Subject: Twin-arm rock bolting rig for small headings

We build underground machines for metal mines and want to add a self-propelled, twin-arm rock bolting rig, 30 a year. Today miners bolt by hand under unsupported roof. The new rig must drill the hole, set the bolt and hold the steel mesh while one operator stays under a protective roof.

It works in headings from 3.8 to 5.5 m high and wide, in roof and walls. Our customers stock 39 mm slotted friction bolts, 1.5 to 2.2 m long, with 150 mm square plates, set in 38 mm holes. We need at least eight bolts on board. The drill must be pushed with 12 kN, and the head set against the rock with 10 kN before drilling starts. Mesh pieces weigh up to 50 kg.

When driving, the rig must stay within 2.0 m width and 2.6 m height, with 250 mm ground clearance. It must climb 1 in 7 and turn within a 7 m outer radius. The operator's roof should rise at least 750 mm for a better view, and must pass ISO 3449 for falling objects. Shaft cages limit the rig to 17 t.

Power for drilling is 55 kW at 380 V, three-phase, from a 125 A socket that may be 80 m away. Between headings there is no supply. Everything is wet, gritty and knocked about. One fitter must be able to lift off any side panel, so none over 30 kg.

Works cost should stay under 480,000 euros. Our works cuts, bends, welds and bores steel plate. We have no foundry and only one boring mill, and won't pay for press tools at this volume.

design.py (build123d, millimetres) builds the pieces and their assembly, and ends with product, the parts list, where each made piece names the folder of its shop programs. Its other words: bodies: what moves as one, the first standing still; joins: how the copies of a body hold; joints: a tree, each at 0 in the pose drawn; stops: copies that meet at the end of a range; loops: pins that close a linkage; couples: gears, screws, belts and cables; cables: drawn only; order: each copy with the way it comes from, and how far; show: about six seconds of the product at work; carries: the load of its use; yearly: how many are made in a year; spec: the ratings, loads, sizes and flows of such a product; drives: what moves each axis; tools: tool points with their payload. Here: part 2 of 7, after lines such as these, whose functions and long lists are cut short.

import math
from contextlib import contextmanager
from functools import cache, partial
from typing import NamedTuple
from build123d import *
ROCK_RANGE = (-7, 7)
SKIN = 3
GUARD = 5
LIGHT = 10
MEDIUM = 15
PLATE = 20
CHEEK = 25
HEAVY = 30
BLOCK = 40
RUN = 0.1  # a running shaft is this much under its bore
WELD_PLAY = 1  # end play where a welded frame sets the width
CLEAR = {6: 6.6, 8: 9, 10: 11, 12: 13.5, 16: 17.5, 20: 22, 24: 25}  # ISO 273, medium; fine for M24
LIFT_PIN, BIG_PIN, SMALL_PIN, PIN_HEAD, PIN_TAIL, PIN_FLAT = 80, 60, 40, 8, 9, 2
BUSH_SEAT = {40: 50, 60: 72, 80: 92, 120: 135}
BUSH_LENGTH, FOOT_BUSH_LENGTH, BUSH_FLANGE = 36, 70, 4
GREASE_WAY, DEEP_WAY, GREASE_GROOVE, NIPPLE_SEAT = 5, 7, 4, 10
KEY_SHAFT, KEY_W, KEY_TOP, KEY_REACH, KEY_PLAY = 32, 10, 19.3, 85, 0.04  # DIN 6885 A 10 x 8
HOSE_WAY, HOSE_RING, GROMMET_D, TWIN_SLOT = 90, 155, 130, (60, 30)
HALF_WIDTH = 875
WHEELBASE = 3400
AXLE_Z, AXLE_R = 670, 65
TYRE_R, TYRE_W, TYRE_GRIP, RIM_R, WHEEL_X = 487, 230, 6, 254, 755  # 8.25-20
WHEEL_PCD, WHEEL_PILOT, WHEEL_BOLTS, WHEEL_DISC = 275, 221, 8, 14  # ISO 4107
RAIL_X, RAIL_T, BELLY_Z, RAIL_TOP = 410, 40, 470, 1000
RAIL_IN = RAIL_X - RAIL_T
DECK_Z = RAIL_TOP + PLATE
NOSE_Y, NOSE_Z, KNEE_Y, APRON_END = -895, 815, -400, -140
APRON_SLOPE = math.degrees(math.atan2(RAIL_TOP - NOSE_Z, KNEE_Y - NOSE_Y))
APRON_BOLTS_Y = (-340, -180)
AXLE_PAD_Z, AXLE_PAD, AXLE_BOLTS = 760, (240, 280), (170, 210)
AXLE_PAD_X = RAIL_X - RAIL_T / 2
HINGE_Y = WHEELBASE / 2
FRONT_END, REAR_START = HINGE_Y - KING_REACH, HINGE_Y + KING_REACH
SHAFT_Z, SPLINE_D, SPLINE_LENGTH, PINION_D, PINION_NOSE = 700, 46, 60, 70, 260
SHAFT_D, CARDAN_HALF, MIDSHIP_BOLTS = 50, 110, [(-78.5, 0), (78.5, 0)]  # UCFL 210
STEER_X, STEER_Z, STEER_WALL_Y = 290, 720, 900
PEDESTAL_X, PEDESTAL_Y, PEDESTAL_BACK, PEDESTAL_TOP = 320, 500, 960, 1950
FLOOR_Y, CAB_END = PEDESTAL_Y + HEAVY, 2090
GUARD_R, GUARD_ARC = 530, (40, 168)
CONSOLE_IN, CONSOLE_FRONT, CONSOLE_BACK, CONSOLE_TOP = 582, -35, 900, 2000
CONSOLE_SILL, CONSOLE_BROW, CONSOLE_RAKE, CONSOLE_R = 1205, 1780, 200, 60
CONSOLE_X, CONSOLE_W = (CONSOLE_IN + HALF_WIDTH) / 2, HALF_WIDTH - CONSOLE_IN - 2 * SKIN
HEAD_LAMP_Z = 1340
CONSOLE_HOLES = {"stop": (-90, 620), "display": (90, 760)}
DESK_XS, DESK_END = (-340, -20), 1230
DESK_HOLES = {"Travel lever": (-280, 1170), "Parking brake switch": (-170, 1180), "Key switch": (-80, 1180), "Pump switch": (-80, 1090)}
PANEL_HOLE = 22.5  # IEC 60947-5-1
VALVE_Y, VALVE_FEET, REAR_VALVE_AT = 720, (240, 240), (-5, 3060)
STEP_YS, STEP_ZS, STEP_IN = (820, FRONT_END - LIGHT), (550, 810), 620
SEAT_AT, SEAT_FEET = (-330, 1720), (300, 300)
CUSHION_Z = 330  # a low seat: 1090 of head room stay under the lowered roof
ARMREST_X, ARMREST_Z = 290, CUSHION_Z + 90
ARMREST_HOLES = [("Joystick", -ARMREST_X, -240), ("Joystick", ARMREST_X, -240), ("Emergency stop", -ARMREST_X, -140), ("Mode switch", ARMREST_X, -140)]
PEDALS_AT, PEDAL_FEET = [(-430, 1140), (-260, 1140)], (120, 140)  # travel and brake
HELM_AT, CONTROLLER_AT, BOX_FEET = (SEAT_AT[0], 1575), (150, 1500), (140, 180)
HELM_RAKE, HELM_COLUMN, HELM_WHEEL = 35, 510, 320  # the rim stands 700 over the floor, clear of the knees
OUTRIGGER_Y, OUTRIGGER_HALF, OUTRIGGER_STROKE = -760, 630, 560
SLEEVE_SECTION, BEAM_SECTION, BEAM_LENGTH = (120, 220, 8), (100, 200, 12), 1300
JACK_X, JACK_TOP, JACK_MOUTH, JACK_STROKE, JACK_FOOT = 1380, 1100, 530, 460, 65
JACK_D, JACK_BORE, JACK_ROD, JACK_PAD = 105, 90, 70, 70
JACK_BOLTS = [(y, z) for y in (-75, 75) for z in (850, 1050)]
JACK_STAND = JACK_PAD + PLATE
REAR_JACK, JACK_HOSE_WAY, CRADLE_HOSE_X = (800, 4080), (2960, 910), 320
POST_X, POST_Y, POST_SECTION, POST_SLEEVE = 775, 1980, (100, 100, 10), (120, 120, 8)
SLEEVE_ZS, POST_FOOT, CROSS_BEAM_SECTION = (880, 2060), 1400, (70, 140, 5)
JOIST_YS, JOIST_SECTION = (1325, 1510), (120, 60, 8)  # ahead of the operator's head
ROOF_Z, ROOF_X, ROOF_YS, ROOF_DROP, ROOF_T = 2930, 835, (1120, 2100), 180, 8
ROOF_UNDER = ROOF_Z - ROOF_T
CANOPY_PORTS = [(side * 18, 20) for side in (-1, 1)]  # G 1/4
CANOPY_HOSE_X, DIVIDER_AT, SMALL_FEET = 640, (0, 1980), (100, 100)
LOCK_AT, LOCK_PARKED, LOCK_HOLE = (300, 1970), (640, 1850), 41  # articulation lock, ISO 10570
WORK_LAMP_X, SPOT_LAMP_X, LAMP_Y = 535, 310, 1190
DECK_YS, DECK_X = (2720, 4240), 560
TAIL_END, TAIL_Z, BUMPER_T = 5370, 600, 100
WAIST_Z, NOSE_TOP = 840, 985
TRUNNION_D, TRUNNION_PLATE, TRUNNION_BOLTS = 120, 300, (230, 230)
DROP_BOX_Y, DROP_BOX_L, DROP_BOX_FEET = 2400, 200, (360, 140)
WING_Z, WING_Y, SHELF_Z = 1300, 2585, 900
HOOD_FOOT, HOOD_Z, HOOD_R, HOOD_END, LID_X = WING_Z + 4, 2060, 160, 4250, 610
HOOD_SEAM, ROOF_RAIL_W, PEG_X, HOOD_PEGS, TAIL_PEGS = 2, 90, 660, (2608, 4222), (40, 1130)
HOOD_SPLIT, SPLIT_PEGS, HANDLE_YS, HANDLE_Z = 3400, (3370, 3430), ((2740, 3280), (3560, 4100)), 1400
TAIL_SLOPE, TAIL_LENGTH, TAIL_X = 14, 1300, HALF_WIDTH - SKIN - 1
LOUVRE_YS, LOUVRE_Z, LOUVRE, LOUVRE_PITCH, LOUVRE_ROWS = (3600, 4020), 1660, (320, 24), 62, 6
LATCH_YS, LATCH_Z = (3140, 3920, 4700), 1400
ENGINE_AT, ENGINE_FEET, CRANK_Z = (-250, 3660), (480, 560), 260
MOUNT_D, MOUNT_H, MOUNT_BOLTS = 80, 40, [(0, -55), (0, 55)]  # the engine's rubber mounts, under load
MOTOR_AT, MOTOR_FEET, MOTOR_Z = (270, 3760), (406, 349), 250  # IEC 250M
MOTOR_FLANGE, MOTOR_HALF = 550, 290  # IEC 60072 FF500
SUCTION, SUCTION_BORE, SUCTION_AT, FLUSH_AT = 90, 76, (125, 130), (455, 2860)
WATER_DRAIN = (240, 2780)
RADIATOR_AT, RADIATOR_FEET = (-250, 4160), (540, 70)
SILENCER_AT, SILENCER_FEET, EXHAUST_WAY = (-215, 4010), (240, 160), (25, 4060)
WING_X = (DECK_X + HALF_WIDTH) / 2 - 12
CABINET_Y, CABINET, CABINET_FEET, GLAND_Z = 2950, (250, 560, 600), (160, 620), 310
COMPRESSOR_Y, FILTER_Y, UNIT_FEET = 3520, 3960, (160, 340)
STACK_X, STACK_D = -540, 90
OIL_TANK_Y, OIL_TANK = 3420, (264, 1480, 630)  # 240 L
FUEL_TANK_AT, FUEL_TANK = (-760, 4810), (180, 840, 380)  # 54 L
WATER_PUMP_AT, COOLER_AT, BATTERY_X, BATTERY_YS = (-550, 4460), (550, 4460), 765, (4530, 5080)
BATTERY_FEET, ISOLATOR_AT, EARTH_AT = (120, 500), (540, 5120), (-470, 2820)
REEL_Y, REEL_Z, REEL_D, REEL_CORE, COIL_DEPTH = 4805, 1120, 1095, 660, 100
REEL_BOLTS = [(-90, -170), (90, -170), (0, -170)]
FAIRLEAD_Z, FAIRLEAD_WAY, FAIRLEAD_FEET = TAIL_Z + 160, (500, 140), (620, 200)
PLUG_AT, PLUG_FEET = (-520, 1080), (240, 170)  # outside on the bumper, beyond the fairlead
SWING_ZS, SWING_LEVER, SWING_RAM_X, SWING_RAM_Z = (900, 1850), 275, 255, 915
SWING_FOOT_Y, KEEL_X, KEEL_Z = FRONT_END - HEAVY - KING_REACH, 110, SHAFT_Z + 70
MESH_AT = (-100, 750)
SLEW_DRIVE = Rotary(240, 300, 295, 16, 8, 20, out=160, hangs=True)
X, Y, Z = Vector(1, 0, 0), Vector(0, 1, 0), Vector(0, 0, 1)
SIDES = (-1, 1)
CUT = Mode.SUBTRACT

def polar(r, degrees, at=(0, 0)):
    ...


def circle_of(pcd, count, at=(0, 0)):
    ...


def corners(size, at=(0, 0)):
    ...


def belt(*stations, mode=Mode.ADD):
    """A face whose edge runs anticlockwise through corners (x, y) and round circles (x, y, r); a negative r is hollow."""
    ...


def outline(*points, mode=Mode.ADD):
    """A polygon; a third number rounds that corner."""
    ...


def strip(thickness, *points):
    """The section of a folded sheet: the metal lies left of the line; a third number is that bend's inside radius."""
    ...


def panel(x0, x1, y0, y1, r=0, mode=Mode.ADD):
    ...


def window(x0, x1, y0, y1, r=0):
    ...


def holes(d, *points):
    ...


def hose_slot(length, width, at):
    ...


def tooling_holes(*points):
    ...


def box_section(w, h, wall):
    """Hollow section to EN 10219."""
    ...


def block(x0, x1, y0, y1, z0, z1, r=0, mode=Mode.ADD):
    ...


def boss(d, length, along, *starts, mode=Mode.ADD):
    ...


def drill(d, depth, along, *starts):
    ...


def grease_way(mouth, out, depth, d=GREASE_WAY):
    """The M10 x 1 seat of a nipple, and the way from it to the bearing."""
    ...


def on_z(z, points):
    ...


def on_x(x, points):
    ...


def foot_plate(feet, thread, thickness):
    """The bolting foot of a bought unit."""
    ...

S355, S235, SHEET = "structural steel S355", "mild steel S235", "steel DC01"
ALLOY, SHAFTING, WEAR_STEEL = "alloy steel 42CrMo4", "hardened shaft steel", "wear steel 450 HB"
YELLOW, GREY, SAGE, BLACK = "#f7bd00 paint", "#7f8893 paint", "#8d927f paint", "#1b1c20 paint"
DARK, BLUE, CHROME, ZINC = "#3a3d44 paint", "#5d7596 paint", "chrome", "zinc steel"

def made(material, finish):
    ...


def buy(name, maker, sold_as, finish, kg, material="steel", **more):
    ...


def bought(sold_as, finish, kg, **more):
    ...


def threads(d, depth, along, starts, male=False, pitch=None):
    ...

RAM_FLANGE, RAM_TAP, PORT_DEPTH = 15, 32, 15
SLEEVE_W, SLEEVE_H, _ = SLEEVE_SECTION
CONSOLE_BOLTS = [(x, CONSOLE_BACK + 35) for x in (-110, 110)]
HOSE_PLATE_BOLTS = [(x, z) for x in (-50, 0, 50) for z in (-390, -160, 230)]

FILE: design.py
@made(S235, YELLOW)
def make_hose_plate():
    with BuildPart() as plate:
        with BuildSketch():
            panel(-90, 90, HOSE_PLATE_BOLTS[0][1] - 30, HOSE_PLATE_BOLTS[-1][1] + 30, 15)
            holes(GROMMET_D, (0, 0))
            holes(CLEAR[12], *HOSE_PLATE_BOLTS)
        extrude(amount=GUARD)
    return plate.part


@made(S355, GREY)
def make_pedestal_keel():
    """It ties the lower swing pivot to both hinge forks; the midship bearing lies in its mouth."""
    wall_front, wall_back, wall_top = STEER_WALL_Y - WELD_PLAY, STEER_WALL_Y + HEAVY, STEER_Z + 90
    end, sole = FRONT_END - HEAVY, BELLY_Z + PLATE
    with BuildPart() as keel:
        with BuildSketch():
            outline((FLOOR_Y, KEEL_Z), (wall_front, KEEL_Z), (wall_front, wall_top), (wall_back, wall_top), (wall_back, sole), (end, sole), (end, RAIL_TOP),
                    (FLOOR_Y, RAIL_TOP))
            window(wall_back + 140, HINGE_Y, SHAFT_Z - 70, SHAFT_Z + 120, 80)
        extrude(amount=PLATE)
    return keel.part


@made(S355, YELLOW)
def make_pedestal_side():
    with BuildPart() as side:
        with BuildSketch():
            panel(FLOOR_Y, PEDESTAL_BACK, DECK_Z, PEDESTAL_TOP)
            window(VALVE_Y - 110, VALVE_Y + 110, DECK_Z + 100, DECK_Z + 470, 40)
        extrude(amount=PLATE)
    return side.part


@made(S355, YELLOW)
def make_pedestal_back():  # its ear carries the steering unit in line with the seat
    with BuildPart() as back:
        with BuildSketch():
            panel(-PEDESTAL_X, PEDESTAL_X, DECK_Z, PEDESTAL_TOP)
            with Locations(HELM_AT):
                RectangleRounded(BOX_FEET[0] + 40, BOX_FEET[1] + 60, 20)
            holes(8, *corners(BOX_FEET, HELM_AT), *corners(BOX_FEET, CONTROLLER_AT))
            window(-200, 200, DECK_Z + 80, DECK_Z + 300, 40)
        extrude(amount=MEDIUM)
    return back.part


MESH_HOSE_WAY = (170, 860)


@made(S355, YELLOW)
def make_pedestal_top():
    with BuildPart() as top:
        with BuildSketch():
            panel(-PEDESTAL_X - 20, PEDESTAL_X + 20, PEDESTAL_Y - 20, PEDESTAL_BACK + 35, 20)
            holes(SLEW_DRIVE.d + 3, MESH_AT)
            holes(SLEW_DRIVE.thread, *circle_of(SLEW_DRIVE.pcd, SLEW_DRIVE.count, MESH_AT))
            holes(GROMMET_D, MESH_HOSE_WAY)
        extrude(amount=CHEEK)
    return top.part


@bought(f"ribbed push-in rubber grommet for a {GROMMET_D} mm hole", "black rubber", 0.18, material="rubber")
def make_hose_grommet():
    with BuildPart() as grommet:
        boss(GROMMET_D + 16, 6, Z, (0, 0, 0))
        boss(GROMMET_D + 1, HEAVY + 2, -Z, (0, 0, 0))
        Hole(GROMMET_D / 2 - 8)
        rims = grommet.edges().filter_by(GeomType.CIRCLE).group_by(Axis.Z)
        chamfer([*rims[0], *rims[-1]], 2)
    return grommet.part


@made(S355, YELLOW)
def make_cab_floor():
    with BuildPart() as floor:
        with BuildSketch():
            panel(-HALF_WIDTH, HALF_WIDTH, FLOOR_Y, FRONT_END)
            window(-240, 240, FLOOR_Y + 60, PEDESTAL_BACK - 40, 40)
            holes(110, *[(side * SWING_RAM_X, SWING_FOOT_Y) for side in SIDES])
            holes(8, *[hole for at in PEDALS_AT for hole in corners(PEDAL_FEET, at)])
            for side in SIDES:
                holes(10, *corners(VALVE_FEET, (side * CONSOLE_X, VALVE_Y)))
                holes(8, *[(side * CONSOLE_X + x, y) for x, y in CONSOLE_BOLTS])
        extrude(amount=PLATE)
    return floor.part


@made(S355, YELLOW)
def make_seat_floor():
    with BuildPart() as floor:
        with BuildSketch():
            outline((-HALF_WIDTH, FRONT_END), (HALF_WIDTH, FRONT_END), (HALF_WIDTH, CAB_END, 50), (-HALF_WIDTH, CAB_END, 50))
            holes(110, (0, HINGE_Y))
            holes(10, *corners(SEAT_FEET, SEAT_AT), *corners(SMALL_FEET, DIVIDER_AT))
            holes(LOCK_HOLE, LOCK_AT, LOCK_PARKED)
            for side in SIDES:
                holes(70, (side * CANOPY_HOSE_X, POST_Y))
                with Locations((side * POST_X, POST_Y)):
                    RectangleRounded(POST_SLEEVE[0] + 0.4, POST_SLEEVE[1] + 0.4, 2 * POST_SLEEVE[2], mode=CUT)
        extrude(amount=PLATE)
    return floor.part


@made(S235, GREY)
def make_apron():
    with BuildPart() as apron:
        with BuildSketch(Plane.YZ):
            strip(GUARD, (NOSE_Y, NOSE_Z), (KNEE_Y, RAIL_TOP, 8), (APRON_END, RAIL_TOP))
        extrude(amount=RAIL_X, both=True)
        drill(CLEAR[10], GUARD, Z, *[(side * AXLE_PAD_X, y, RAIL_TOP) for side in SIDES for y in APRON_BOLTS_Y])
        with BuildSketch(Plane(Pos(0, NOSE_Y, NOSE_Z) * Rot(APRON_SLOPE, 0, 0))):
            with Locations((0, 60)):
                SlotOverall(580, 30)
        extrude(amount=GUARD, mode=CUT)
    return apron.part


@made(S235, GREY)
def make_mudguard():
    with BuildPart() as guard:
        with BuildSketch(Plane(Rot(GUARD_ARC[0], 0, 0))):
            panel(0, HALF_WIDTH - RAIL_X - 2 * LIGHT, GUARD_R, GUARD_R + GUARD)
        revolve(axis=Axis.X, revolution_arc=GUARD_ARC[1] - GUARD_ARC[0])
    return guard.part


@made(S235, GREY)
def make_mudguard_wall():
    r, sill = GUARD_R + GUARD, AXLE_PAD_Z + HEAVY + 60 - AXLE_Z
    with BuildPart() as wall:
        with BuildSketch():
            Circle(r)
            outline((-r, 100), (-300, 100), (-220, sill), (r, sill), (r, r + 1), (-r, r + 1), mode=Mode.INTERSECT)
        extrude(amount=LIGHT)
    return wall.part


@made(S235, BLACK)
def make_step_cheek():
    with BuildPart() as cheek:
        with BuildSketch():
            panel(0, HALF_WIDTH - LIGHT - RAIL_X, STEP_ZS[0] - 20, RAIL_TOP)
        extrude(amount=LIGHT)
    return cheek.part


@made(S235, GREY)
def make_step_tread():
    length, width = STEP_YS[1] - STEP_YS[0] - LIGHT, HALF_WIDTH - LIGHT - STEP_IN
    with BuildPart() as tread:
        with BuildSketch():
            Rectangle(width, length)
            with GridLocations(0, 80, 1, 7):
                SlotOverall(width - 70, 25, mode=CUT)
        extrude(amount=LIGHT)
    return tread.part


@made(S235, YELLOW)
def make_step_stile():
    with BuildPart() as stile:
        with BuildSketch():
            outline((STEP_YS[1] - 15, BELLY_Z - 5, 20), (REAR_START, BELLY_Z - 5, 20), (REAR_START, RAIL_TOP), (STEP_YS[1] - 15, RAIL_TOP))
        extrude(amount=LIGHT)
    return stile.part


# ---------------------------------------------------------------- Outriggers and jacks


@made(S355, GREY)
def make_outrigger_sleeve():
    with BuildPart() as sleeve:
        with BuildSketch(Plane.YZ):
            box_section(*SLEEVE_SECTION)
        extrude(amount=OUTRIGGER_HALF, both=True)
    return sleeve.part


STRAP_W = 60


@made(S355, GREY)
def make_sleeve_strap():  # it backs both sleeves where the beams bear on them
    with BuildPart() as strap:
        with BuildSketch():
            RectangleRounded(STRAP_W, 2 * SLEEVE_W - 20, 10)
        extrude(amount=HEAVY)
    return strap.part


@made(S355, GREY)
def make_sleeve_gusset():
    with BuildPart() as gusset:
        with BuildSketch():
            outline((0, 0), (150, 0), (150, 15), (20, 100), (0, 100))
        extrude(amount=PLATE)
    return gusset.part


@made(S355, GREY)
def make_sleeve_end():
    with BuildPart() as end:
        with BuildSketch():
            RectangleRounded(SLEEVE_W - 8, SLEEVE_H - 8, 14)
            holes(CLEAR[12], (0, 0))
            hose_slot(*TWIN_SLOT, (0, 40))
        extrude(amount=LIGHT)
    return end.part


@made(S355, GREY)
def make_outrigger_beam():
    with BuildPart() as beam:
        with BuildSketch(Plane.YZ):
            box_section(*BEAM_SECTION)
        extrude(amount=-BEAM_LENGTH)
    return beam.part


@made(S355, GREY)
def make_rear_jack_beam():
    with BuildPart() as beam:
        with BuildSketch(Plane.YZ):
            box_section(*BEAM_SECTION)
        extrude(amount=RAIL_X + JACK_STAND - REAR_JACK[0])
    return beam.part


@made(S355, GREY)
def make_jack_plate():
    with BuildPart() as plate:
        with BuildSketch():
            outline((-125, JACK_MOUTH - 40, 20), (125, JACK_MOUTH - 40, 20), (125, AXLE_Z + 130), (100, JACK_TOP, 15), (-100, JACK_TOP, 15), (-125, AXLE_Z + 130))
            holes(16, *JACK_BOLTS)
            holes(CLEAR[12], (SLEEVE_W / 2, AXLE_Z))
        extrude(amount=PLATE)
    return plate.part


@made(S355, GREY)
def make_jack_gusset():
    foot = AXLE_Z + BEAM_SECTION[1] / 2
    with BuildPart() as gusset:
        with BuildSketch():
            outline((-90, foot), (0, foot), (0, JACK_TOP - 10), (-45, JACK_TOP - 10))
        extrude(amount=PLATE)
    return gusset.part


JACK_SOLD_AS = f"hydraulic stabiliser cylinder {JACK_BORE}/{JACK_ROD} x {JACK_STROKE}, side pad, lock valve, 210 bar"
JACK_GLAND, JACK_PISTON = 55, 40


@bought(JACK_SOLD_AS, BLACK, 22)
def make_jack_barrel():
    with BuildPart() as barrel:
        boss(JACK_D, JACK_TOP - JACK_MOUTH, Z, (0, 0, JACK_MOUTH))
        chamfer(barrel.edges().sort_by(Axis.Z)[-1], 4)
        boss(JACK_D + 25, PLATE, Z, (0, 0, JACK_MOUTH))  # gland flange
        block(-JACK_PAD, PLATE - JACK_PAD, -95, 95, JACK_BOLTS[0][1] - 25, JACK_TOP - 20)
        block(-JACK_PAD, 0, -30, 30, JACK_BOLTS[0][1] - 25, JACK_TOP - 20)
        drill(CLEAR[16], PLATE, X, *on_x(-JACK_PAD, JACK_BOLTS))
        drill(JACK_BORE, JACK_STROKE + JACK_PISTON, Z, (0, 0, JACK_MOUTH + JACK_GLAND))
        drill(JACK_ROD + RUN, JACK_GLAND, Z, (0, 0, JACK_MOUTH))
    return barrel.part


JACK_SEAT = JACK_FOOT - 15


@bought(JACK_SOLD_AS, CHROME, 18, threads=threads(20, RAM_TAP, Z, [(0, 0, JACK_SEAT)]))
def make_jack_rod():
    with BuildPart() as rod:
        boss(JACK_ROD, JACK_MOUTH + JACK_GLAND - JACK_SEAT, Z, (0, 0, JACK_SEAT))
        boss(JACK_BORE - RUN, JACK_PISTON, Z, (0, 0, JACK_MOUTH + JACK_GLAND))
        drill(20, RAM_TAP, Z, (0, 0, JACK_SEAT))
    return rod.part


@made(S355, DARK)
def make_jack_foot():
    with BuildPart() as foot:
        with BuildSketch(Plane.XZ):
            outline((0, 0), (78, 0), (78, 16), (48, 28), (48, JACK_FOOT), (0, JACK_FOOT))
        revolve()
        drill(JACK_ROD + 0.5, JACK_FOOT, Z, (0, 0, JACK_SEAT))
        drill(CLEAR[20], JACK_FOOT, Z, (0, 0, 0))
        drill(34, 24, Z, (0, 0, 0))
    return foot.part


# ---------------------------------------------------------------- Axles, shafts and wheels

HUB_FACE = WHEEL_X + 10
BRAKE_END = HUB_FACE - 45
FRONT_AXLE = "rigid planetary drive axle 20:1 with wet spring brakes, for hydrostatic motor drive, pad mounted"
REAR_AXLE = "rigid planetary drive axle 20:1 with wet spring brakes, for hydrostatic motor drive, trunnion mounted"


def hub_spindle(side, play):
    mode = CUT if play else Mode.ADD
    boss(120 + play, 120, X * -side, (side * (BRAKE_END + 5), 0, 0), mode=mode)
    boss(170 + play, 25 + 2 * play, X * -side, (side * (BRAKE_END - 100 + play), 0, 0), mode=mode)


def axle_casing():
    with BuildPart() as casing:
        with BuildSketch():
            half = [(70, 160), (230, AXLE_R), (BRAKE_END - 170, AXLE_R), (BRAKE_END - 140, 150), (BRAKE_END, 150), (BRAKE_END, 0)]
            outline(*half, *[(-x, r) for x, r in half[::-1]])
        revolve(axis=Axis.X)
        for side in SIDES:
            hub_spindle(side, RUN)
    return casing.part


def spline(start, along, play=0, length=SPLINE_LENGTH):
    """Straight-sided spline 8 x 42 x 46, ISO 14; with play, its socket."""
    with BuildSketch(Plane(start, x_dir=X, z_dir=along), mode=Mode.PRIVATE) as section:
        Circle((SPLINE_D - 4 + play) / 2)
        for turn in range(0, 180, 45):
            Rectangle(SPLINE_D + play, 8 + play, rotation=turn)
    extrude(section.sketch, length, mode=CUT if play else Mode.ADD)


@bought(FRONT_AXLE, BLACK, 520)
def make_front_axle():
    rise = SHAFT_Z - AXLE_Z
    with BuildPart() as axle:
        add(axle_casing())
        boss(170, PINION_NOSE, Y, (0, 0, rise))
        spline((0, PINION_NOSE, rise), -Y, RUN)
        with BuildSketch(Plane.XY.offset(AXLE_PAD_Z - AXLE_Z)):
            with Locations(*[(side * AXLE_PAD_X, 0) for side in SIDES]):
                RectangleRounded(AXLE_PAD[0], AXLE_PAD[1] - 10, 15)
                holes(CLEAR[20], *corners(AXLE_BOLTS))
        extrude(amount=-CHEEK)
        for side in SIDES:
            block(side * (AXLE_PAD_X - 100), side * (AXLE_PAD_X + 100), -60, 60, 0, AXLE_PAD_Z - AXLE_Z)
    return axle.part


TRUNNION_SHOULDER = PINION_NOSE - BLOCK - BUSH_FLANGE - WELD_PLAY


@bought(REAR_AXLE, BLACK, 520)
def make_rear_axle():
    rise = SHAFT_Z - AXLE_Z
    with BuildPart() as axle:
        add(axle_casing())
        boss(170, 2 * TRUNNION_SHOULDER, Y, (0, -TRUNNION_SHOULDER, rise))
        boss(TRUNNION_D - RUN, 2 * PINION_NOSE - 4, Y, (0, 2 - PINION_NOSE, rise))
        drill(PINION_D + RUN, 2 * SPLINE_LENGTH, Y, (0, -PINION_NOSE, rise))
    return axle.part


@bought(REAR_AXLE, "steel", 3)
def make_axle_pinion():
    with BuildPart() as pinion:
        boss(PINION_D, 2 * SPLINE_LENGTH, Y, (0, 0, 0))
        spline((0, 0, 0), Y, RUN)
    return pinion.part


WHEEL_HOLES = circle_of(WHEEL_PCD, WHEEL_BOLTS)


def wheel_hub():
    with BuildPart() as hub:
        boss(WHEEL_PILOT - 0.4, 100, X, (HUB_FACE, 0, 0))
        chamfer(hub.edges().sort_by(Axis.X)[-1], 15)
        boss(330, 40, -X, (HUB_FACE, 0, 0))
        hub_spindle(1, 0)
        boss(16, 6, X, *on_x(HUB_FACE + 100, circle_of(150, 6)))
        drill(20, 40, -X, *on_x(HUB_FACE, WHEEL_HOLES))
    return hub.part


for name, sold_as in (("Front hub", FRONT_AXLE), ("Rear hub", REAR_AXLE)):
    buy(name, wheel_hub, sold_as, "#6b4a16 paint", 70, threads=threads(20, 40, -X, on_x(HUB_FACE, WHEEL_HOLES)))


@bought("steel disc wheel 6.5-20, 8 holes on 275", YELLOW, 42)
def make_wheel_rim():
    inner, outer, face = WHEEL_X - 95, WHEEL_X + 95, HUB_FACE + WHEEL_DISC
    with BuildPart() as rim:
        with BuildSketch():
            outline((HUB_FACE, WHEEL_PILOT / 2), (face, WHEEL_PILOT / 2), (face, 175), (face - 25, RIM_R - 25), (outer, RIM_R - 10),
                    (outer + 12, RIM_R), (outer + 12, RIM_R + 30), (outer, RIM_R + 30), (outer, RIM_R), (inner, RIM_R),
                    (inner, RIM_R - 10), (HUB_FACE - 28, RIM_R - 18), (HUB_FACE, 172))
        revolve(axis=Axis.X)
        drill(CLEAR[20], WHEEL_DISC, X, *on_x(HUB_FACE, WHEEL_HOLES))
    return rim.part


@bought("solid mining tyre 8.25-20", "#2a2a2c rubber", 115, material="rubber")
def make_tyre():
    half, lugs = TYRE_W / 2, 18
    with BuildPart() as tyre:
        with BuildSketch():
            wall = [(95, RIM_R - TYRE_GRIP), (95, RIM_R + 32), (half, RIM_R + 90), (half - 5, TYRE_R, 45)]
            outline(*wall, *[(-x, *rest) for x, *rest in wall[::-1]])
        revolve(axis=Axis.X)
        for side in SIDES:
            with BuildSketch(Plane.YZ.offset(side * 20)):
                with PolarLocations(TYRE_R, lugs, start_angle=side * 90 / lugs):
                    Rectangle(50, 42)
            extrude(amount=side * half, mode=CUT)
    return tyre.part


# The two joints lie equally far from the steering hinge: each takes half the angle, and both axles turn evenly
CARDAN = "cardan shaft with two universal joints, 20 mm slip and splined ends, 2500 N m"
FORK_DEPTH, SLIP_FLOOR, SLIP_MOUTH = 65, 80, 155


def cardan_fork(length):
    """A shaft along y from its joint, with a spline beyond length."""
    with BuildPart() as shaft:
        spline((0, length, 0), Y)
        boss(SHAFT_D - KEY_PLAY, length, Y, (0, 0, 0))
        block(-30, 30, 0, FORK_DEPTH, -50, 50)
        Cylinder(30, 100)
        block(-40, 40, -40, 40, -30, 30, mode=CUT)
        Cylinder(14, 100)
    return shaft.part


def cardan_eye(toward):
    boss(SPLINE_D, 50, toward, (0, 0, 0))
    boss(60, 59, Z, (0, 0, -29.5))
    drill(28 + RUN, 60, Z, (0, 0, -30))


@bought(CARDAN, BLACK, 23)
def make_front_cardan_shaft():
    return cardan_fork(HINGE_Y - CARDAN_HALF - PINION_NOSE)


@bought(CARDAN, BLACK, 3.5)
def make_cardan_sleeve():
    with BuildPart() as sleeve:
        boss(70, SLIP_MOUTH - 45, Y, (0, 45, 0))
        cardan_eye(Y)
        spline((0, SLIP_FLOOR, 0), Y, RUN, SLIP_MOUTH - SLIP_FLOOR)
    return sleeve.part


@bought(CARDAN, "steel", 2)
def make_cardan_slip():
    with BuildPart() as slip:
        spline((0, -50, 0), -Y, length=2 * CARDAN_HALF - 50 - SLIP_FLOOR - 20)
        cardan_eye(-Y)
    return slip.part


@bought(CARDAN, BLACK, 10)
def make_cardan_yoke():
    return cardan_fork(DROP_BOX_Y - DROP_BOX_L / 2 - HINGE_Y - CARDAN_HALF)


@bought(f"self-aligning flange bearing unit UCFL 210, {SHAFT_D} mm bore, sealed", DARK, 2.2)
def make_midship_bearing():
    with BuildPart() as unit:
        with BuildSketch():
            belt((*MIDSHIP_BOLTS[1], 20), (0, 0, 57), (*MIDSHIP_BOLTS[0], 20), (0, 0, 57))
            holes(19, *MIDSHIP_BOLTS)
        extrude(amount=16)
        boss(105, 40, Z, (0, 0, 0))
        boss(63, 55, Z, (0, 0, 0))
        Hole(SHAFT_D / 2)
    return unit.part

@bought("cardan shaft with two universal joints in boots, slip and splined ends, 2500 N m", BLACK, 14)
def make_rear_drive_shaft():
    length = WHEELBASE - PINION_NOSE - DROP_BOX_Y - DROP_BOX_L / 2
    with BuildPart() as shaft:
        boss(100, 90, Y, (0, 30, 0), (0, length - 120, 0))
        fillet(shaft.edges().filter_by(GeomType.CIRCLE), 14)
        boss(70, length, Y, (0, 0, 0))
        boss(80, 140, Y, (0, 150, 0))
        spline((0, 0, 0), -Y)
        spline((0, length, 0), Y)
    return shaft.part


@bought("drop box 2:1 with variable hydrostatic travel motor, 80 to 107 cm3", DARK, 170)
def make_drop_box():
    axis, half = SHAFT_Z - BELLY_Z - PLATE, DROP_BOX_L / 2
    with BuildPart() as box:
        with BuildSketch(Plane.XZ):
            belt((-130, 0), (130, 0), (0, axis, 140), (0, axis + 170, 100))
        extrude(amount=half, both=True)
        foot_plate(DROP_BOX_FEET, 16, PLATE)
        boss(170, 200, Y, (0, half, axis + 170))
        for side in SIDES:
            spline((0, side * half, axis), Y * -side, RUN)
    return box.part


# ---------------------------------------------------------------- Consoles, controls and canopy


def console_line(r):
    return [(CONSOLE_BACK, CONSOLE_TOP, r), (CONSOLE_FRONT + CONSOLE_RAKE, CONSOLE_TOP, r), (CONSOLE_FRONT, CONSOLE_BROW, r), (CONSOLE_FRONT, CONSOLE_SILL)]


@made(SHEET, YELLOW)
def make_console_wrap():
    with BuildPart() as wrap:
        with BuildSketch(Plane.YZ):
            strip(SKIN, (CONSOLE_BACK, CONSOLE_BROW), *console_line(CONSOLE_R - SKIN))
        extrude(amount=CONSOLE_W / 2, both=True)
        drill(PANEL_HOLE, SKIN, -Z, *on_z(CONSOLE_TOP, CONSOLE_HOLES.values()))
        drill(PANEL_HOLE, SKIN, Y, (0, CONSOLE_FRONT, HEAD_LAMP_Z))
    return wrap.part


@made(SHEET, YELLOW)
def make_console_back():
    with BuildPart() as back:
        with BuildSketch(Plane.YZ):
            strip(SKIN, (CONSOLE_BACK + 55, DECK_Z + SKIN), (CONSOLE_BACK, DECK_Z + SKIN, SKIN), (CONSOLE_BACK, CONSOLE_BROW))
        extrude(amount=CONSOLE_W / 2, both=True)
        drill(CLEAR[8], SKIN, Z, *on_z(DECK_Z, CONSOLE_BOLTS))
    return back.part


# Where the lugs for the sides stand on the sheet, in y and z, and which way they point
CONSOLE_LUGS = [(CONSOLE_BACK - SKIN, 1080, 180), (CONSOLE_BACK - SKIN, 1530, 180), (820, CONSOLE_TOP - SKIN, 270), (240, CONSOLE_TOP - SKIN, 270),
                (CONSOLE_FRONT + SKIN, 1700, 0), (CONSOLE_FRONT + SKIN, 1400, 0)]
CONSOLE_LUG_HOLE = 30
CONSOLE_SCREWS = [polar(CONSOLE_LUG_HOLE, turn, (y, z)) for y, z, turn in CONSOLE_LUGS]


@made(S235, YELLOW)
def make_console_lug():
    """Welded inside the console's sheet, flush with its edge, it takes a screw of the side."""
    with BuildPart() as lug:
        with BuildSketch():
            panel(0, CONSOLE_LUG_HOLE + 15, -15, 15)
            holes(8, (CONSOLE_LUG_HOLE, 0))
        extrude(amount=PLATE)
    return lug.part


def console_side():
    outline((CONSOLE_FRONT, DECK_Z), (CONSOLE_BACK, DECK_Z), *console_line(CONSOLE_R)[:-1])
    holes(2 * (GUARD_R + GUARD + 3), (0, AXLE_Z))
    holes(CLEAR[8], *CONSOLE_SCREWS)


@made(SHEET, YELLOW)
def make_console_outer_side():
    with BuildPart() as side:
        with BuildSketch():
            console_side()
        extrude(amount=SKIN)
    return side.part


@made(SHEET, YELLOW)
def make_console_inner_side():
    with BuildPart() as side:
        with BuildSketch():
            console_side()
            window(VALVE_Y - 110, VALVE_Y + 110, DECK_Z - 50, DECK_Z + 420, 40)  # open below, to lift off over the hoses
        extrude(amount=SKIN)
    return side.part


STEM_D, STEM_LENGTH = 22, 22
STEM = threads(STEM_D, STEM_LENGTH, -Z, [(0, 0, 0)], True, 1.5)


def panel_stem():
    """The hollow M22 x 1.5 stem by which a lamp or control sits in its panel."""
    boss(STEM_D, STEM_LENGTH, -Z, (0, 0, 0))


@bought("panel nut M22 x 1.5", ZINC, 0.02, threads=threads(STEM_D, 7, Z, [(0, 0, 0)], pitch=1.5))
def make_panel_nut():
    with BuildPart() as nut:
        with BuildSketch():
            RegularPolygon(15, 6, major_radius=False)
            holes(STEM_D, (0, 0))
        extrude(amount=7)
    return nut.part


LENS_T = 6
HEAD_LAMP, WORK_LAMP = "LED head lamp 24 V 30 W, IP67, stem M22", "LED flood lamp 24 V 100 W, IP67, stem M22"


@bought(HEAD_LAMP, BLACK, 0.7, material="aluminium", threads=STEM)
def make_head_lamp():
    with BuildPart() as lamp:
        with BuildSketch():
            RectangleRounded(140, 115, 14)
        extrude(amount=35)
        block(-42, 42, -30, 30, 35 - LENS_T, 35, mode=CUT)
        panel_stem()
    return lamp.part


@bought(HEAD_LAMP, "#e4e2d6 plastic", 0.05, material="PC")
def make_head_lamp_lens():
    with BuildPart() as lens:
        block(-42, 42, -30, 30, 35 - LENS_T, 37)
    return lens.part


@bought(WORK_LAMP, BLACK, 3.5, material="aluminium", threads=STEM)
def make_work_lamp():
    with BuildPart() as lamp:
        block(-130, 130, -45, 45, 20, 230, 10)
        block(-110, 110, 45 - LENS_T, 45, 40, 210, mode=CUT)
        boss(50, 25, Z, (0, 0, 0))
        panel_stem()
    return lamp.part


@bought(WORK_LAMP, "#d5d3c8 plastic", 0.3, material="PC")
def make_work_lamp_lens():
    with BuildPart() as lens:
        block(-110, 110, 45 - LENS_T, 47, 40, 210)
    return lens.part


@bought("LED spot lamp 24 V 18 W, IP67, stem M22", "#d9d9de plastic", 0.5, material="PC", threads=STEM)
def make_spot_lamp():
    with BuildPart() as lamp:
        boss(90, 70, Y, (0, -35, 105))
        fillet(lamp.edges().filter_by(GeomType.CIRCLE), 12)
        boss(32, 70, Z, (0, 0, 0))
        panel_stem()
    return lamp.part


@bought("sealed 7 inch machine display 24 V 8 W, CAN, on a stem M22", "#56627a plastic", 1.5, material="PC", threads=STEM)
def make_display():
    with BuildPart() as display:
        block(-95, 95, -30, 30, 90, 250, 12)
        boss(36, 100, Z, (0, 0, 0))
        panel_stem()
    return display.part


@bought("pressure gauge 100 mm, 0 to 250 bar, stem M22", BLACK, 0.6, threads=STEM)
def make_pressure_gauge():
    with BuildPart() as gauge:
        boss(100, 45, Z, (0, 0, 0))
        drill(88, 3, -Z, (0, 0, 45))
        panel_stem()
    return gauge.part


@bought("two-axis Hall joystick with dead-man trigger and two thumb rockers, 24 V, CAN, stem M22", "black plastic", 0.6, material="PA6", threads=STEM)
def make_joystick():
    with BuildPart() as stick:
        with BuildSketch(Plane.XZ):
            outline((0, 0), (42, 0), (42, 15), (8, 55), (8, 140), (20, 165), (20, 215, 12), (0, 215))
        revolve()
        panel_stem()
    return stick.part


@bought("sealed mushroom stop switch for mobile machines, IP67, 2 NC, stem M22", "#c0281e plastic", 0.08, material="PA6", threads=STEM)
def make_emergency_stop():
    with BuildPart() as button:
        with BuildSketch(Plane.XZ):
            outline((0, 0), (15, 0), (15, 22), (20, 22), (20, 38, 8), (0, 38))
        revolve()
        panel_stem()
    return button.part


@bought("travel lever forward - neutral - reverse, with start interlock, 24 V, CAN, stem M22", "black plastic", 0.5, material="PA6", threads=STEM)
def make_travel_lever():
    with BuildPart() as lever:
        with BuildSketch(Plane.XZ):
            outline((0, 0), (35, 0), (35, 15), (7, 55), (7, 185), (18, 205), (18, 245, 12), (0, 245))
        revolve()
        panel_stem()
    return lever.part


def rotary_switch(grip):
    with BuildPart() as switch:
        boss(32, 12, Z, (0, 0, 0))
        block(-grip / 2, grip / 2, -14, 14, 10, 36, 1)
        panel_stem()
    return switch.part


for name, sold_as, grip in (
    ("Key switch", "sealed key switch off - on - start", 4),
    ("Pump switch", "sealed spring-return switch stop - run - start for the main motor", 10),
    ("Parking brake switch", "sealed locking switch for the parking brake", 12),
    ("Mode switch", "sealed selector switch, four places: carrier, boom, head, mesh arm", 8),
):
    buy(name, partial(rotary_switch, grip), f"{sold_as}, 24 V, IP67, stem M22", "black plastic", 0.08, "PA6", threads=STEM)


@made(S235, YELLOW)
def make_control_desk():
    front = PEDESTAL_BACK + 35
    with BuildPart() as desk:
        with BuildSketch():
            outline((DESK_XS[0] + 20, front), (DESK_XS[1], front), (DESK_XS[1], DESK_END, 40), (DESK_XS[0], DESK_END, 40))
            holes(PANEL_HOLE, *DESK_HOLES.values())
        extrude(amount=LIGHT)
    return desk.part


@bought("sprung floor pedal with Hall sensor, 24 V, CAN, IP67", BLACK, 1.2, material="aluminium")
def make_pedal():
    with BuildPart() as pedal:
        foot_plate(PEDAL_FEET, 8, 8)
        with BuildSketch(Plane.YZ):
            outline((20, 4), (80, 4), (80, 24), (-90, 130), (-96, 120), (20, 48))
        extrude(amount=42, both=True)
    return pedal.part


@bought("proportional valve bank, 14 sections with pressure limiters and port relief valves, 24 V coils, CAN safety driver, 210 bar", DARK, 48)
def make_valve_bank():
    with BuildPart() as bank:
        foot_plate(VALVE_FEET, 10, LIGHT)
        block(-70, 70, -90, 90, 0, 460, 5)
        boss(38, 290, Y, *[(side * 30, -145, 90 + 55 * k) for side in SIDES for k in range(7)])
    return bank.part


@bought("sealed mobile machine safety controller 24 V 10 W, 48 outputs, CAN, IP67", "aluminium", 1.6, material="aluminium")
def make_controller():
    with BuildPart() as controller:
        foot_plate(BOX_FEET, 8, 8)
        block(-52, 52, -100, 100, 0, 55, 5)
    return controller.part


HELM_FRAME = Rot(HELM_RAKE, 0, 0)


@bought("hydrostatic steering unit 630 cm3 with priority valve, bracket, raked column and wheel", BLACK, 16)
def make_steering_unit():  # 4.9 turns from lock to lock
    rim = HELM_WHEEL / 2 - 14
    with BuildPart() as helm:
        foot_plate(BOX_FEET, 8, 8)
        block(-40, 40, -95, 40, 0, 70)  # bracket
        with Locations(HELM_FRAME):
            block(-45, 45, -50, 50, 45, 245, 6)
            boss(45, HELM_COLUMN - 235, Z, (0, 0, 245))
            with Locations((0, 0, HELM_COLUMN)):
                Torus(rim, 14)
                Box(2 * rim, 30, 10)
    return helm.part


@bought("low-profile suspension seat with belt, two-channel seat switch and two fold-up armrest consoles", "#3c4458 plastic", 46, material="PVC")
def make_seat():
    with BuildPart() as seat:
        foot_plate(SEAT_FEET, 10, LIGHT)
        block(-110, 110, -110, 110, 0, CUSHION_Z - 100)
        block(-240, 240, -260, 220, CUSHION_Z - 110, CUSHION_Z, 40)
        block(-230, 230, 150, 260, CUSHION_Z - 40, CUSHION_Z + 650, 45)
        block(-ARMREST_X, ARMREST_X, 60, 120, CUSHION_Z - 80, CUSHION_Z - 5)
        for x in (-ARMREST_X, ARMREST_X):
            block(x - 48, x + 48, -295, 130, ARMREST_Z - 100, ARMREST_Z, 4)
            block(x - 40, x + 40, -285, -95, ARMREST_Z - 100, ARMREST_Z - GUARD, mode=CUT)
            block(x - 40, x + 40, -80, 120, ARMREST_Z - 30, ARMREST_Z + 130, 20)
        drill(PANEL_HOLE, GUARD, -Z, *[(x, y, ARMREST_Z) for _, x, y in ARMREST_HOLES])
    return seat.part


@bought("gear flow divider 50:50 with relief valves, 20 L/min, 210 bar", DARK, 4)
def make_flow_divider():
    with BuildPart() as divider:
        foot_plate(SMALL_FEET, 10, LIGHT)
        block(-60, 60, -32, 32, 0, 80, 6)
    return divider.part


@made(S355, GREY)
def make_post_sleeve():
    with BuildPart() as sleeve:
        with BuildSketch(Plane.XY.offset(SLEEVE_ZS[0])):
            box_section(*POST_SLEEVE)
        extrude(amount=SLEEVE_ZS[1] - SLEEVE_ZS[0])
        drill(25, POST_SLEEVE[2], X, *[(-POST_SLEEVE[0] / 2, y, SLEEVE_ZS[0] + z) for y, z in CANOPY_PORTS])
    return sleeve.part


def post_end(section):
    w, h, wall = section
    with BuildPart() as end:
        with BuildSketch():
            RectangleRounded(w, h, 2 * wall)
            holes(CLEAR[16], (0, 0))
        extrude(amount=PLATE)
    return end.part


@made(S355, GREY)
def make_sleeve_foot():  # the canopy's cylinder stands on it, inside the post
    return post_end(POST_SLEEVE)


@made(S355, BLACK)
def make_post_cap():
    return post_end(POST_SECTION)


@made(S355, YELLOW)
def make_sill_rib():
    back = POST_Y - POST_SLEEVE[1] / 2
    with BuildPart() as rib:
        with BuildSketch():
            outline((FRONT_END, RAIL_TOP - 240), (back, SLEEVE_ZS[0]), (back, RAIL_TOP), (FRONT_END, RAIL_TOP))
        extrude(amount=PLATE)
    return rib.part


@made(S235, YELLOW)
def make_post_brace():
    with BuildPart() as brace:
        with BuildSketch():
            outline((POST_Y - 45, DECK_Z), (CAB_END - 30, DECK_Z), (CAB_END - 30, SLEEVE_ZS[1], 40), (POST_Y - 45, SLEEVE_ZS[1]))
        extrude(amount=PLATE)
    return brace.part


@made(S355, BLACK)
def make_canopy_post():
    with BuildPart() as post:
        with BuildSketch(Plane.XY.offset(POST_FOOT)):
            box_section(*POST_SECTION)
        extrude(amount=ROOF_UNDER - PLATE - POST_FOOT)
    return post.part


@made(S355, BLACK)
def make_canopy_cross_beam():
    with BuildPart() as beam:
        with BuildSketch(Plane.YZ):
            box_section(*CROSS_BEAM_SECTION)
        extrude(amount=POST_X - POST_SECTION[0] / 2, both=True)
    return beam.part


@made(S355, BLACK)
def make_canopy_joist():
    with BuildPart() as joist:
        with BuildSketch(Plane.YZ):
            box_section(*JOIST_SECTION)
        extrude(amount=POST_X - MEDIUM / 2, both=True)
    return joist.part


@made(S355, BLACK)
def make_canopy_rafter():
    front, back = ROOF_YS[0], POST_Y - POST_SECTION[1] / 2
    with BuildPart() as rafter:
        with BuildSketch():
            outline((front, ROOF_UNDER - 50), (back, ROOF_UNDER - 200), (back, ROOF_UNDER), (front, ROOF_UNDER))
        extrude(amount=MEDIUM)
    return rafter.part


@made(S235, GREY)
def make_canopy_roof():
    with BuildPart() as roof:
        with BuildSketch(Plane.XZ.offset(-ROOF_YS[1])):
            strip(ROOF_T, (HALF_WIDTH, ROOF_Z - ROOF_DROP), (ROOF_X + 15, ROOF_Z, 12), (-ROOF_X - 15, ROOF_Z, 12), (-HALF_WIDTH, ROOF_Z - ROOF_DROP))
        extrude(amount=ROOF_YS[1] - ROOF_YS[0])
        for side in SIDES:
            drill(PANEL_HOLE, ROOF_T, -Z, (side * WORK_LAMP_X, LAMP_Y, ROOF_Z), (side * SPOT_LAMP_X, LAMP_Y, ROOF_Z))
            drill(CLEAR[16], ROOF_T, -Z, (side * POST_X, POST_Y, ROOF_Z))
    return roof.part


def canopy_fascia(depth):
    with BuildPart() as fascia:
        with BuildSketch():
            low, end = ROOF_Z - ROOF_DROP, ROOF_X - 130
            half = [(end - 20, ROOF_Z - depth), (end, low), (HALF_WIDTH, low), (ROOF_X + 15, ROOF_Z, 20)]
            outline(*half, *[(-x, *rest) for x, *rest in half[::-1]])
        extrude(amount=ROOF_T)
    return fascia.part


@made(S235, BLACK)
def make_canopy_brow():
    return canopy_fascia(45)


@made(S235, BLACK)
def make_canopy_back():
    return canopy_fascia(ROOF_DROP + 20)


# ---------------------------------------------------------------- Rear frame


@made(S355, GREY)
def make_rear_rail():
    """The roof of its notch stops the rear axle's rocking."""
    start, notch, rock = REAR_START + HEAVY, 150, math.radians(ROCK_RANGE[1])
    stop = round(SHAFT_Z + (AXLE_Z + AXLE_R - SHAFT_Z) / math.cos(rock) + RAIL_X * math.tan(rock))
    with BuildPart() as rail:
        with BuildSketch():
            outline((start, BELLY_Z), (WHEELBASE - notch, BELLY_Z, 30), (WHEELBASE - notch, stop, 80), (WHEELBASE + notch, stop, 80),
                    (WHEELBASE + notch, BELLY_Z, 30), (DECK_YS[1], BELLY_Z), (DECK_YS[1], RAIL_TOP), (DECK_YS[0], RAIL_TOP),
                    (DECK_YS[0] - 160, WAIST_Z, 80), (start + 170, WAIST_Z, 80), (start, NOSE_TOP))
            holes(60, JACK_HOSE_WAY)
        extrude(amount=RAIL_T)
    return rail.part


@made(S355, GREY)
def make_tail_rail():
    with BuildPart() as rail:
        with BuildSketch():
            outline((DECK_YS[1], BELLY_Z), (REEL_Y, BELLY_Z), (TAIL_END, TAIL_Z), (TAIL_END, RAIL_TOP), (DECK_YS[1], RAIL_TOP))
            holes(CLEAR[20], *[(REEL_Y + y, REEL_Z + z) for y, z in REEL_BOLTS])
        extrude(amount=RAIL_T)
    return rail.part


@made(S355, GREY)
def make_rear_bulkhead():
    with BuildPart() as wall:
        with BuildSketch():
            panel(-RAIL_X, RAIL_X, BELLY_Z, NOSE_TOP)
            window(-130, 130, SHAFT_Z - 65, SHAFT_Z + 130, 30)
        extrude(amount=HEAVY)
    return wall.part


@made(S355, GREY)
def make_lock_lug():
    x, root = LOCK_AT[0], REAR_START + HEAVY
    with BuildPart() as lug:
        with BuildSketch():
            belt((x - 110, root), (RAIL_IN, root), (*LOCK_AT, 55))
            holes(LOCK_HOLE, LOCK_AT)
        extrude(amount=HEAVY)
    return lug.part


@made(ALLOY, ZINC)
def make_lock_pin():
    """Dropped through the seat floor into the lock lug, it holds the frames straight for service and transport."""
    r = SMALL_PIN / 2
    with BuildPart() as pin:
        with BuildSketch(Plane.XZ):
            outline((0, -85), (r - 4, -85), (r, -75), (r, 0), (r + 8, 0), (r + 8, 8), (r + 6, 10), (15, 10), (15, 68), (13, 70), (0, 70))
        revolve()
    return pin.part


@made(S355, GREY)
def make_rear_belly_plate():
    with BuildPart() as plate:
        with BuildSketch():
            panel(-RAIL_IN, RAIL_IN, REAR_START + HEAVY, DECK_YS[0] + 100)
            holes(16, *corners(DROP_BOX_FEET, (0, DROP_BOX_Y)))
            holes(60, (0, DROP_BOX_Y - 300))
            holes(30, WATER_DRAIN)
        extrude(amount=PLATE)
    return plate.part


@made(S355, GREY)
def make_cradle_wall():
    with BuildPart() as wall:
        with BuildSketch():
            panel(-RAIL_IN, RAIL_IN, BELLY_Z, RAIL_TOP)
            holes(130, (0, SHAFT_Z))
            holes(CLEAR[20], *corners(TRUNNION_BOLTS, (0, SHAFT_Z)))
            holes(60, (CRADLE_HOSE_X, JACK_HOSE_WAY[1]))
        extrude(amount=HEAVY)
    return wall.part


TRUNNION_NIPPLE = (TRUNNION_PLATE / 2, 0, BUSH_LENGTH / 2), X


@made(S355, GREY)
def make_trunnion_plate():
    with BuildPart() as plate:
        with BuildSketch():
            RectangleRounded(TRUNNION_PLATE, TRUNNION_PLATE, 30)
            holes(BUSH_SEAT[TRUNNION_D], (0, 0))
            holes(20, *corners(TRUNNION_BOLTS))
            tooling_holes(*corners((250, 100)))
        extrude(amount=BLOCK)
        grease_way(*TRUNNION_NIPPLE, TRUNNION_PLATE / 2, DEEP_WAY)
    return plate.part


@made(S355, GREY)
def make_engine_deck():
    with BuildPart() as deck:
        with BuildSketch():
            panel(-DECK_X, DECK_X, *DECK_YS)
            holes(10, *[(x + dx, y + dy) for x, y in corners(ENGINE_FEET, ENGINE_AT) for dx, dy in MOUNT_BOLTS])
            holes(20, *corners(MOTOR_FEET, MOTOR_AT))
            holes(10, *corners(RADIATOR_FEET, RADIATOR_AT), *corners(SILENCER_FEET, SILENCER_AT), *corners(VALVE_FEET, REAR_VALVE_AT))
            holes(10, *corners(SMALL_FEET, FLUSH_AT))
            with Locations((MOTOR_AT[0], MOTOR_AT[1] - MOTOR_HALF - HEAVY / 2)):
                RectangleRounded(270, 2 * HEAVY, 15, mode=CUT)
            holes(HOSE_WAY, EXHAUST_WAY)
            for side in SIDES:
                window(side * 180, side * 350, DECK_YS[0] + 60, DECK_YS[0] + 380, 40)
        extrude(amount=PLATE)
    return deck.part


@made(S355, GREY)
def make_rear_bumper():
    with BuildPart() as bumper:
        with BuildSketch():
            outline((-HALF_WIDTH, TAIL_Z, 80), (HALF_WIDTH, TAIL_Z, 80), (HALF_WIDTH, WING_Z), (-HALF_WIDTH, WING_Z))
            with Locations((0, FAIRLEAD_Z)):
                RectangleRounded(*FAIRLEAD_WAY, 60, mode=CUT)
        extrude(amount=BUMPER_T)
        drill(12, 30, Z, *on_z(0, corners(FAIRLEAD_FEET, (0, FAIRLEAD_Z)) + corners(PLUG_FEET, PLUG_AT)))
    return bumper.part


@made(S235, GREY)
def make_wing_wall():
    with BuildPart() as wall:
        with BuildSketch():
            panel(*DECK_YS, DECK_Z, WING_Z - LIGHT)
        extrude(amount=LIGHT)
    return wall.part


def tank_feet(tank):
    return tank[0] - 80, tank[1] + 50


def wing_top(*patterns):
    with BuildPart() as top:
        with BuildSketch():
            panel(DECK_X - LIGHT, HALF_WIDTH, WING_Y, DECK_YS[1])
            for feet, y in patterns:
                holes(10, *corners(feet, (WING_X, y)))
        extrude(amount=LIGHT)
    return top.part


@made(S235, GREY)
def make_left_wing_top():
    return wing_top((tank_feet(OIL_TANK), OIL_TANK_Y))


@made(S235, GREY)
def make_right_wing_top():
    with BuildPart() as top:
        add(wing_top((CABINET_FEET, CABINET_Y), (UNIT_FEET, COMPRESSOR_Y), (UNIT_FEET, FILTER_Y)))
        mirror(about=Plane.YZ, mode=Mode.REPLACE)
    return top.part


WING_NOSE = [(WING_Y + 20, 760), (WING_Y + 20, 1040), (WING_Y + 380, WING_Z - LIGHT - 2)]


@made(S235, GREY)
def make_wing_skirt():
    top = WING_Z - LIGHT
    with BuildPart() as skirt:
        with BuildSketch():
            outline(*WING_NOSE[:2], (WING_NOSE[2][0], top), (DECK_YS[1], top), (DECK_YS[1], SHELF_Z - LIGHT), (WHEELBASE, SHELF_Z - LIGHT),
                    (WHEELBASE, WING_NOSE[0][1]))
            holes(2 * GUARD_R, (WHEELBASE, AXLE_Z))
        extrude(amount=GUARD)
    return skirt.part


@made(S235, GREY)
def make_wing_nose():
    with BuildPart() as nose:
        with BuildSketch(Plane.YZ):
            strip(GUARD, WING_NOSE[2], (*WING_NOSE[1], 8), WING_NOSE[0])
        extrude(amount=HALF_WIDTH - GUARD - DECK_X)
    return nose.part


def tail_shelf(side, *patterns):
    with BuildPart() as shelf:
        with BuildSketch():
            panel(side * RAIL_X, side * (HALF_WIDTH - GUARD), DECK_YS[1], TAIL_END)
            for feet, at in patterns:
                holes(10, *corners(feet, at))
        extrude(amount=LIGHT)
    return shelf.part


@made(S235, GREY)
def make_left_tail_shelf():
    return tail_shelf(1, (UNIT_FEET, COOLER_AT), (BOX_FEET, ISOLATOR_AT), *[(BATTERY_FEET, (BATTERY_X, y)) for y in BATTERY_YS])


@made(S235, GREY)
def make_right_tail_shelf():
    return tail_shelf(-1, (UNIT_FEET, WATER_PUMP_AT), (tank_feet(FUEL_TANK), FUEL_TANK_AT))


@made(S235, GREY)
def make_tail_skirt():
    with BuildPart() as skirt:
        with BuildSketch():
            outline((DECK_YS[1], BELLY_Z), (REEL_Y, BELLY_Z, 300), (TAIL_END, BELLY_Z + 60, 60), (TAIL_END, SHELF_Z - GUARD - 1), (DECK_YS[1], SHELF_Z - GUARD - 1))
        extrude(amount=GUARD)
    return skirt.part


@made(S235, SAGE)
def make_locker_side():
    with BuildPart() as side:
        with BuildSketch():
            panel(DECK_YS[1], TAIL_END, SHELF_Z - GUARD, WING_Z)
            with Locations((DECK_YS[1] + 150, (SHELF_Z + WING_Z) / 2)):
                SlotOverall(300, 20, rotation=90, mode=CUT)
        extrude(amount=GUARD)
    return side.part


def latch_post(foot):
    with BuildPart() as post:
        with BuildSketch():
            belt((-40, foot), (40, foot), (0, LATCH_Z, 25))
            holes(10, (0, LATCH_Z))
        extrude(amount=LIGHT)
    return post.part


@made(S235, GREY)
def make_latch_post():
    return latch_post(WING_Z)


@made(S235, GREY)
def make_tail_latch_post():
    return latch_post(SHELF_Z)


# ---------------------------------------------------------------- Hoods

TAIL_FRAME = Pos(0, HOOD_END, HOOD_Z - SKIN - 1) * Rot(-TAIL_SLOPE, 0, 0)
TAIL_DEPTH = (HOOD_Z - SKIN - 1 - HOOD_FOOT) / math.cos(math.radians(TAIL_SLOPE)) - TAIL_LENGTH * math.tan(math.radians(TAIL_SLOPE))
ROOF_RAIL_Z = HOOD_Z - SKIN - MEDIUM
ROOF_RAIL_X = PEG_X + 20 - ROOF_RAIL_W


def under_tail(y):
    return tuple((TAIL_FRAME * Pos(0, y, -SKIN - MEDIUM)).position)[1:]


def hood_post(points, hood_pegs=(), tail_pegs=()):
    with BuildPart() as post:
        with BuildSketch():
            outline(*points)
        extrude(amount=PLATE)
        for y in hood_pegs:
            drill(12, 24, -Y, (y, ROOF_RAIL_Z, PLATE / 2))
        for y in tail_pegs:
            drill(12, 24, Vector(polar(1, -90 - TAIL_SLOPE)), (*under_tail(y), PLATE / 2))
    return post.part


@made(S235, DARK)
def make_front_hood_post():
    y = HOOD_PEGS[0]
    return hood_post([(y - 16, WING_Z), (y + 16, WING_Z), (y + 16, ROOF_RAIL_Z), (y - 16, ROOF_RAIL_Z)], [y])


@made(S235, DARK)
def make_middle_hood_post():
    y, peg = HOOD_PEGS[1], TAIL_PEGS[0]
    head = [(y + 16, ROOF_RAIL_Z - 180), (y + 75, ROOF_RAIL_Z - 60), under_tail(peg + 20), under_tail(0), (y + 16, ROOF_RAIL_Z)]
    return hood_post([(y - 16, WING_Z), (y + 16, WING_Z), *head, (y - 16, ROOF_RAIL_Z)], [y], [peg])


@made(S235, DARK)
def make_tail_hood_post():
    peg = TAIL_PEGS[1]
    return hood_post([(TAIL_END - 70, SHELF_Z), (TAIL_END, SHELF_Z), (TAIL_END, WING_Z), under_tail(peg + 20), under_tail(peg - 20)], tail_pegs=[peg])


def roof_rail(start, end, pegs, tapped=()):
    with BuildPart() as rail:
        with BuildSketch():
            panel(ROOF_RAIL_X, ROOF_RAIL_X + ROOF_RAIL_W, start, end)
            holes(CLEAR[12], *[(PEG_X, y) for y in pegs])
            for y in tapped:
                holes(12, (PEG_X, y))
        extrude(amount=MEDIUM)
    return rail.part


@made(S235, YELLOW)
def make_hood_rail():
    return roof_rail(WING_Y, HOOD_END - 4, HOOD_PEGS, SPLIT_PEGS)


@made(S235, YELLOW)
def make_tail_hood_rail():
    return roof_rail(10, TAIL_LENGTH, TAIL_PEGS)


def hood_panel(start, end):
    """A service panel that one person lifts: it hooks over the heads of the roof rail's bolts and is latched below."""
    with BuildPart() as side:
        with BuildSketch(Plane.XZ.offset(-end)):
            strip(SKIN, (HALF_WIDTH, HOOD_FOOT), (HALF_WIDTH, HOOD_Z, HOOD_R - SKIN), (LID_X + HOOD_SEAM, HOOD_Z))
        extrude(amount=end - start - HOOD_SEAM)
        drill(CLEAR[20], SKIN, -Z, *[(PEG_X, y, HOOD_Z) for y in HOOD_PEGS + SPLIT_PEGS if start < y < end])
        drill(CLEAR[12], SKIN, -X, *[(HALF_WIDTH, y, LATCH_Z) for y in LATCH_YS if start < y < end])
    return side.part


@made(SHEET, YELLOW)
def make_left_hood_door():
    return hood_panel(WING_Y, HOOD_SPLIT)


@made(SHEET, YELLOW)
def make_right_hood_door():
    with BuildPart() as door:
        mirror(make_left_hood_door(), about=Plane.YZ)
    return door.part


@made(SHEET, YELLOW)
def make_left_hood_side():
    with BuildPart() as side:
        add(hood_panel(HOOD_SPLIT, HOOD_END))
        with BuildSketch(Plane.YZ.offset(HALF_WIDTH)):
            with Locations(*[(y, LOUVRE_Z) for y in LOUVRE_YS]), GridLocations(0, LOUVRE_PITCH, 1, LOUVRE_ROWS):
                SlotOverall(*LOUVRE)
        extrude(amount=-SKIN, mode=CUT)
    return side.part


@made(SHEET, YELLOW)
def make_right_hood_side():
    with BuildPart() as side:
        mirror(make_left_hood_side(), about=Plane.YZ)
    return side.part


@made(SHEET, YELLOW)
def make_hood_lid():
    with BuildPart() as lid:
        with BuildSketch():
            panel(-LID_X, LID_X, WING_Y, HOOD_END)
            holes(STACK_D + 10, (STACK_X, FILTER_Y))
            with Locations((0, LOUVRE_YS[1] - 100)), GridLocations(420, LOUVRE_PITCH, 2, LOUVRE_ROWS):
                SlotOverall(*LOUVRE, mode=CUT)
        extrude(amount=SKIN)
    return lid.part


@made(SHEET, YELLOW)
def make_hood_front():
    with BuildPart() as front:
        with BuildSketch():
            outline((-HALF_WIDTH, HOOD_FOOT - 170, 90), (HALF_WIDTH, HOOD_FOOT - 170, 90), (HALF_WIDTH, HOOD_Z, HOOD_R), (-HALF_WIDTH, HOOD_Z, HOOD_R))
            for side in SIDES:
                window(side * (DECK_X + 60), side * (HALF_WIDTH - 35), HOOD_FOOT - 130, HOOD_Z - 150, 70)
        extrude(amount=SKIN)
    return front.part


@made(SHEET, YELLOW)
def make_left_tail_side():
    deep = HOOD_Z - HOOD_FOOT + 60
    with BuildPart() as side:
        with BuildSketch(Plane.XZ):
            strip(SKIN, (TAIL_X, -deep), (TAIL_X, 0, HOOD_R - SKIN), (LID_X + HOOD_SEAM, 0))
        extrude(amount=HOOD_SEAM - TAIL_LENGTH)
        drill(CLEAR[20], SKIN, -Z, *[(PEG_X, y, 0) for y in TAIL_PEGS])
        with BuildSketch(Plane.YZ.offset(TAIL_X)):
            heel, brow = (TAIL_LENGTH, -TAIL_DEPTH), (0, -HOOD_R - 20)
            outline(heel, polar(2 * TAIL_LENGTH, 180 + TAIL_SLOPE, heel), (TAIL_LENGTH, -2 * deep))
            outline(brow, (0, -2 * deep), polar(deep, TAIL_SLOPE - 90, brow))
        extrude(amount=-SKIN, mode=CUT)
        drill(CLEAR[12], SKIN, -X, (TAIL_FRAME.inverse() * Pos(TAIL_X, LATCH_YS[2], LATCH_Z)).position)
    return side.part


@made(SHEET, YELLOW)
def make_right_tail_side():
    with BuildPart() as side:
        mirror(make_left_tail_side(), about=Plane.YZ)
    return side.part


@made(SHEET, YELLOW)
def make_tail_lid():
    with BuildPart() as lid:
        with BuildSketch():
            panel(-LID_X, LID_X, 0, TAIL_LENGTH)
        extrude(amount=SKIN)
    return lid.part


TAIL_LAMPS, TAIL_STOP, WATER_INLET = [(side * 590, -260) for side in SIDES], (-430, -200), (-430, -340)


@made(SHEET, YELLOW)
def make_tail_panel():
    with BuildPart() as end:
        with BuildSketch():
            outline((-TAIL_X, -TAIL_DEPTH), (TAIL_X, -TAIL_DEPTH), (TAIL_X, 0, HOOD_R), (-TAIL_X, 0, HOOD_R))
            holes(PANEL_HOLE, *TAIL_LAMPS, TAIL_STOP, WATER_INLET)
            with Locations((0, -TAIL_DEPTH / 2)), GridLocations(360, LOUVRE_PITCH, 2, 4):
                SlotOverall(*LOUVRE, mode=CUT)
        extrude(amount=SKIN)
    return end.part


@bought("water claw coupling with strainer and check valve, 16 bar, bulkhead stem M22", "brass", 0.5, material="brass", threads=STEM)
def make_water_inlet():
    with BuildPart() as inlet:
        boss(34, 40, Z, (0, 0, 0))
        boss(54, 10, Z, (0, 0, 40))
        for side in SIDES:
            block(side * 20, side * 27, -9, 9, 45, 62)
        panel_stem()
        Hole(7.5)
    return inlet.part
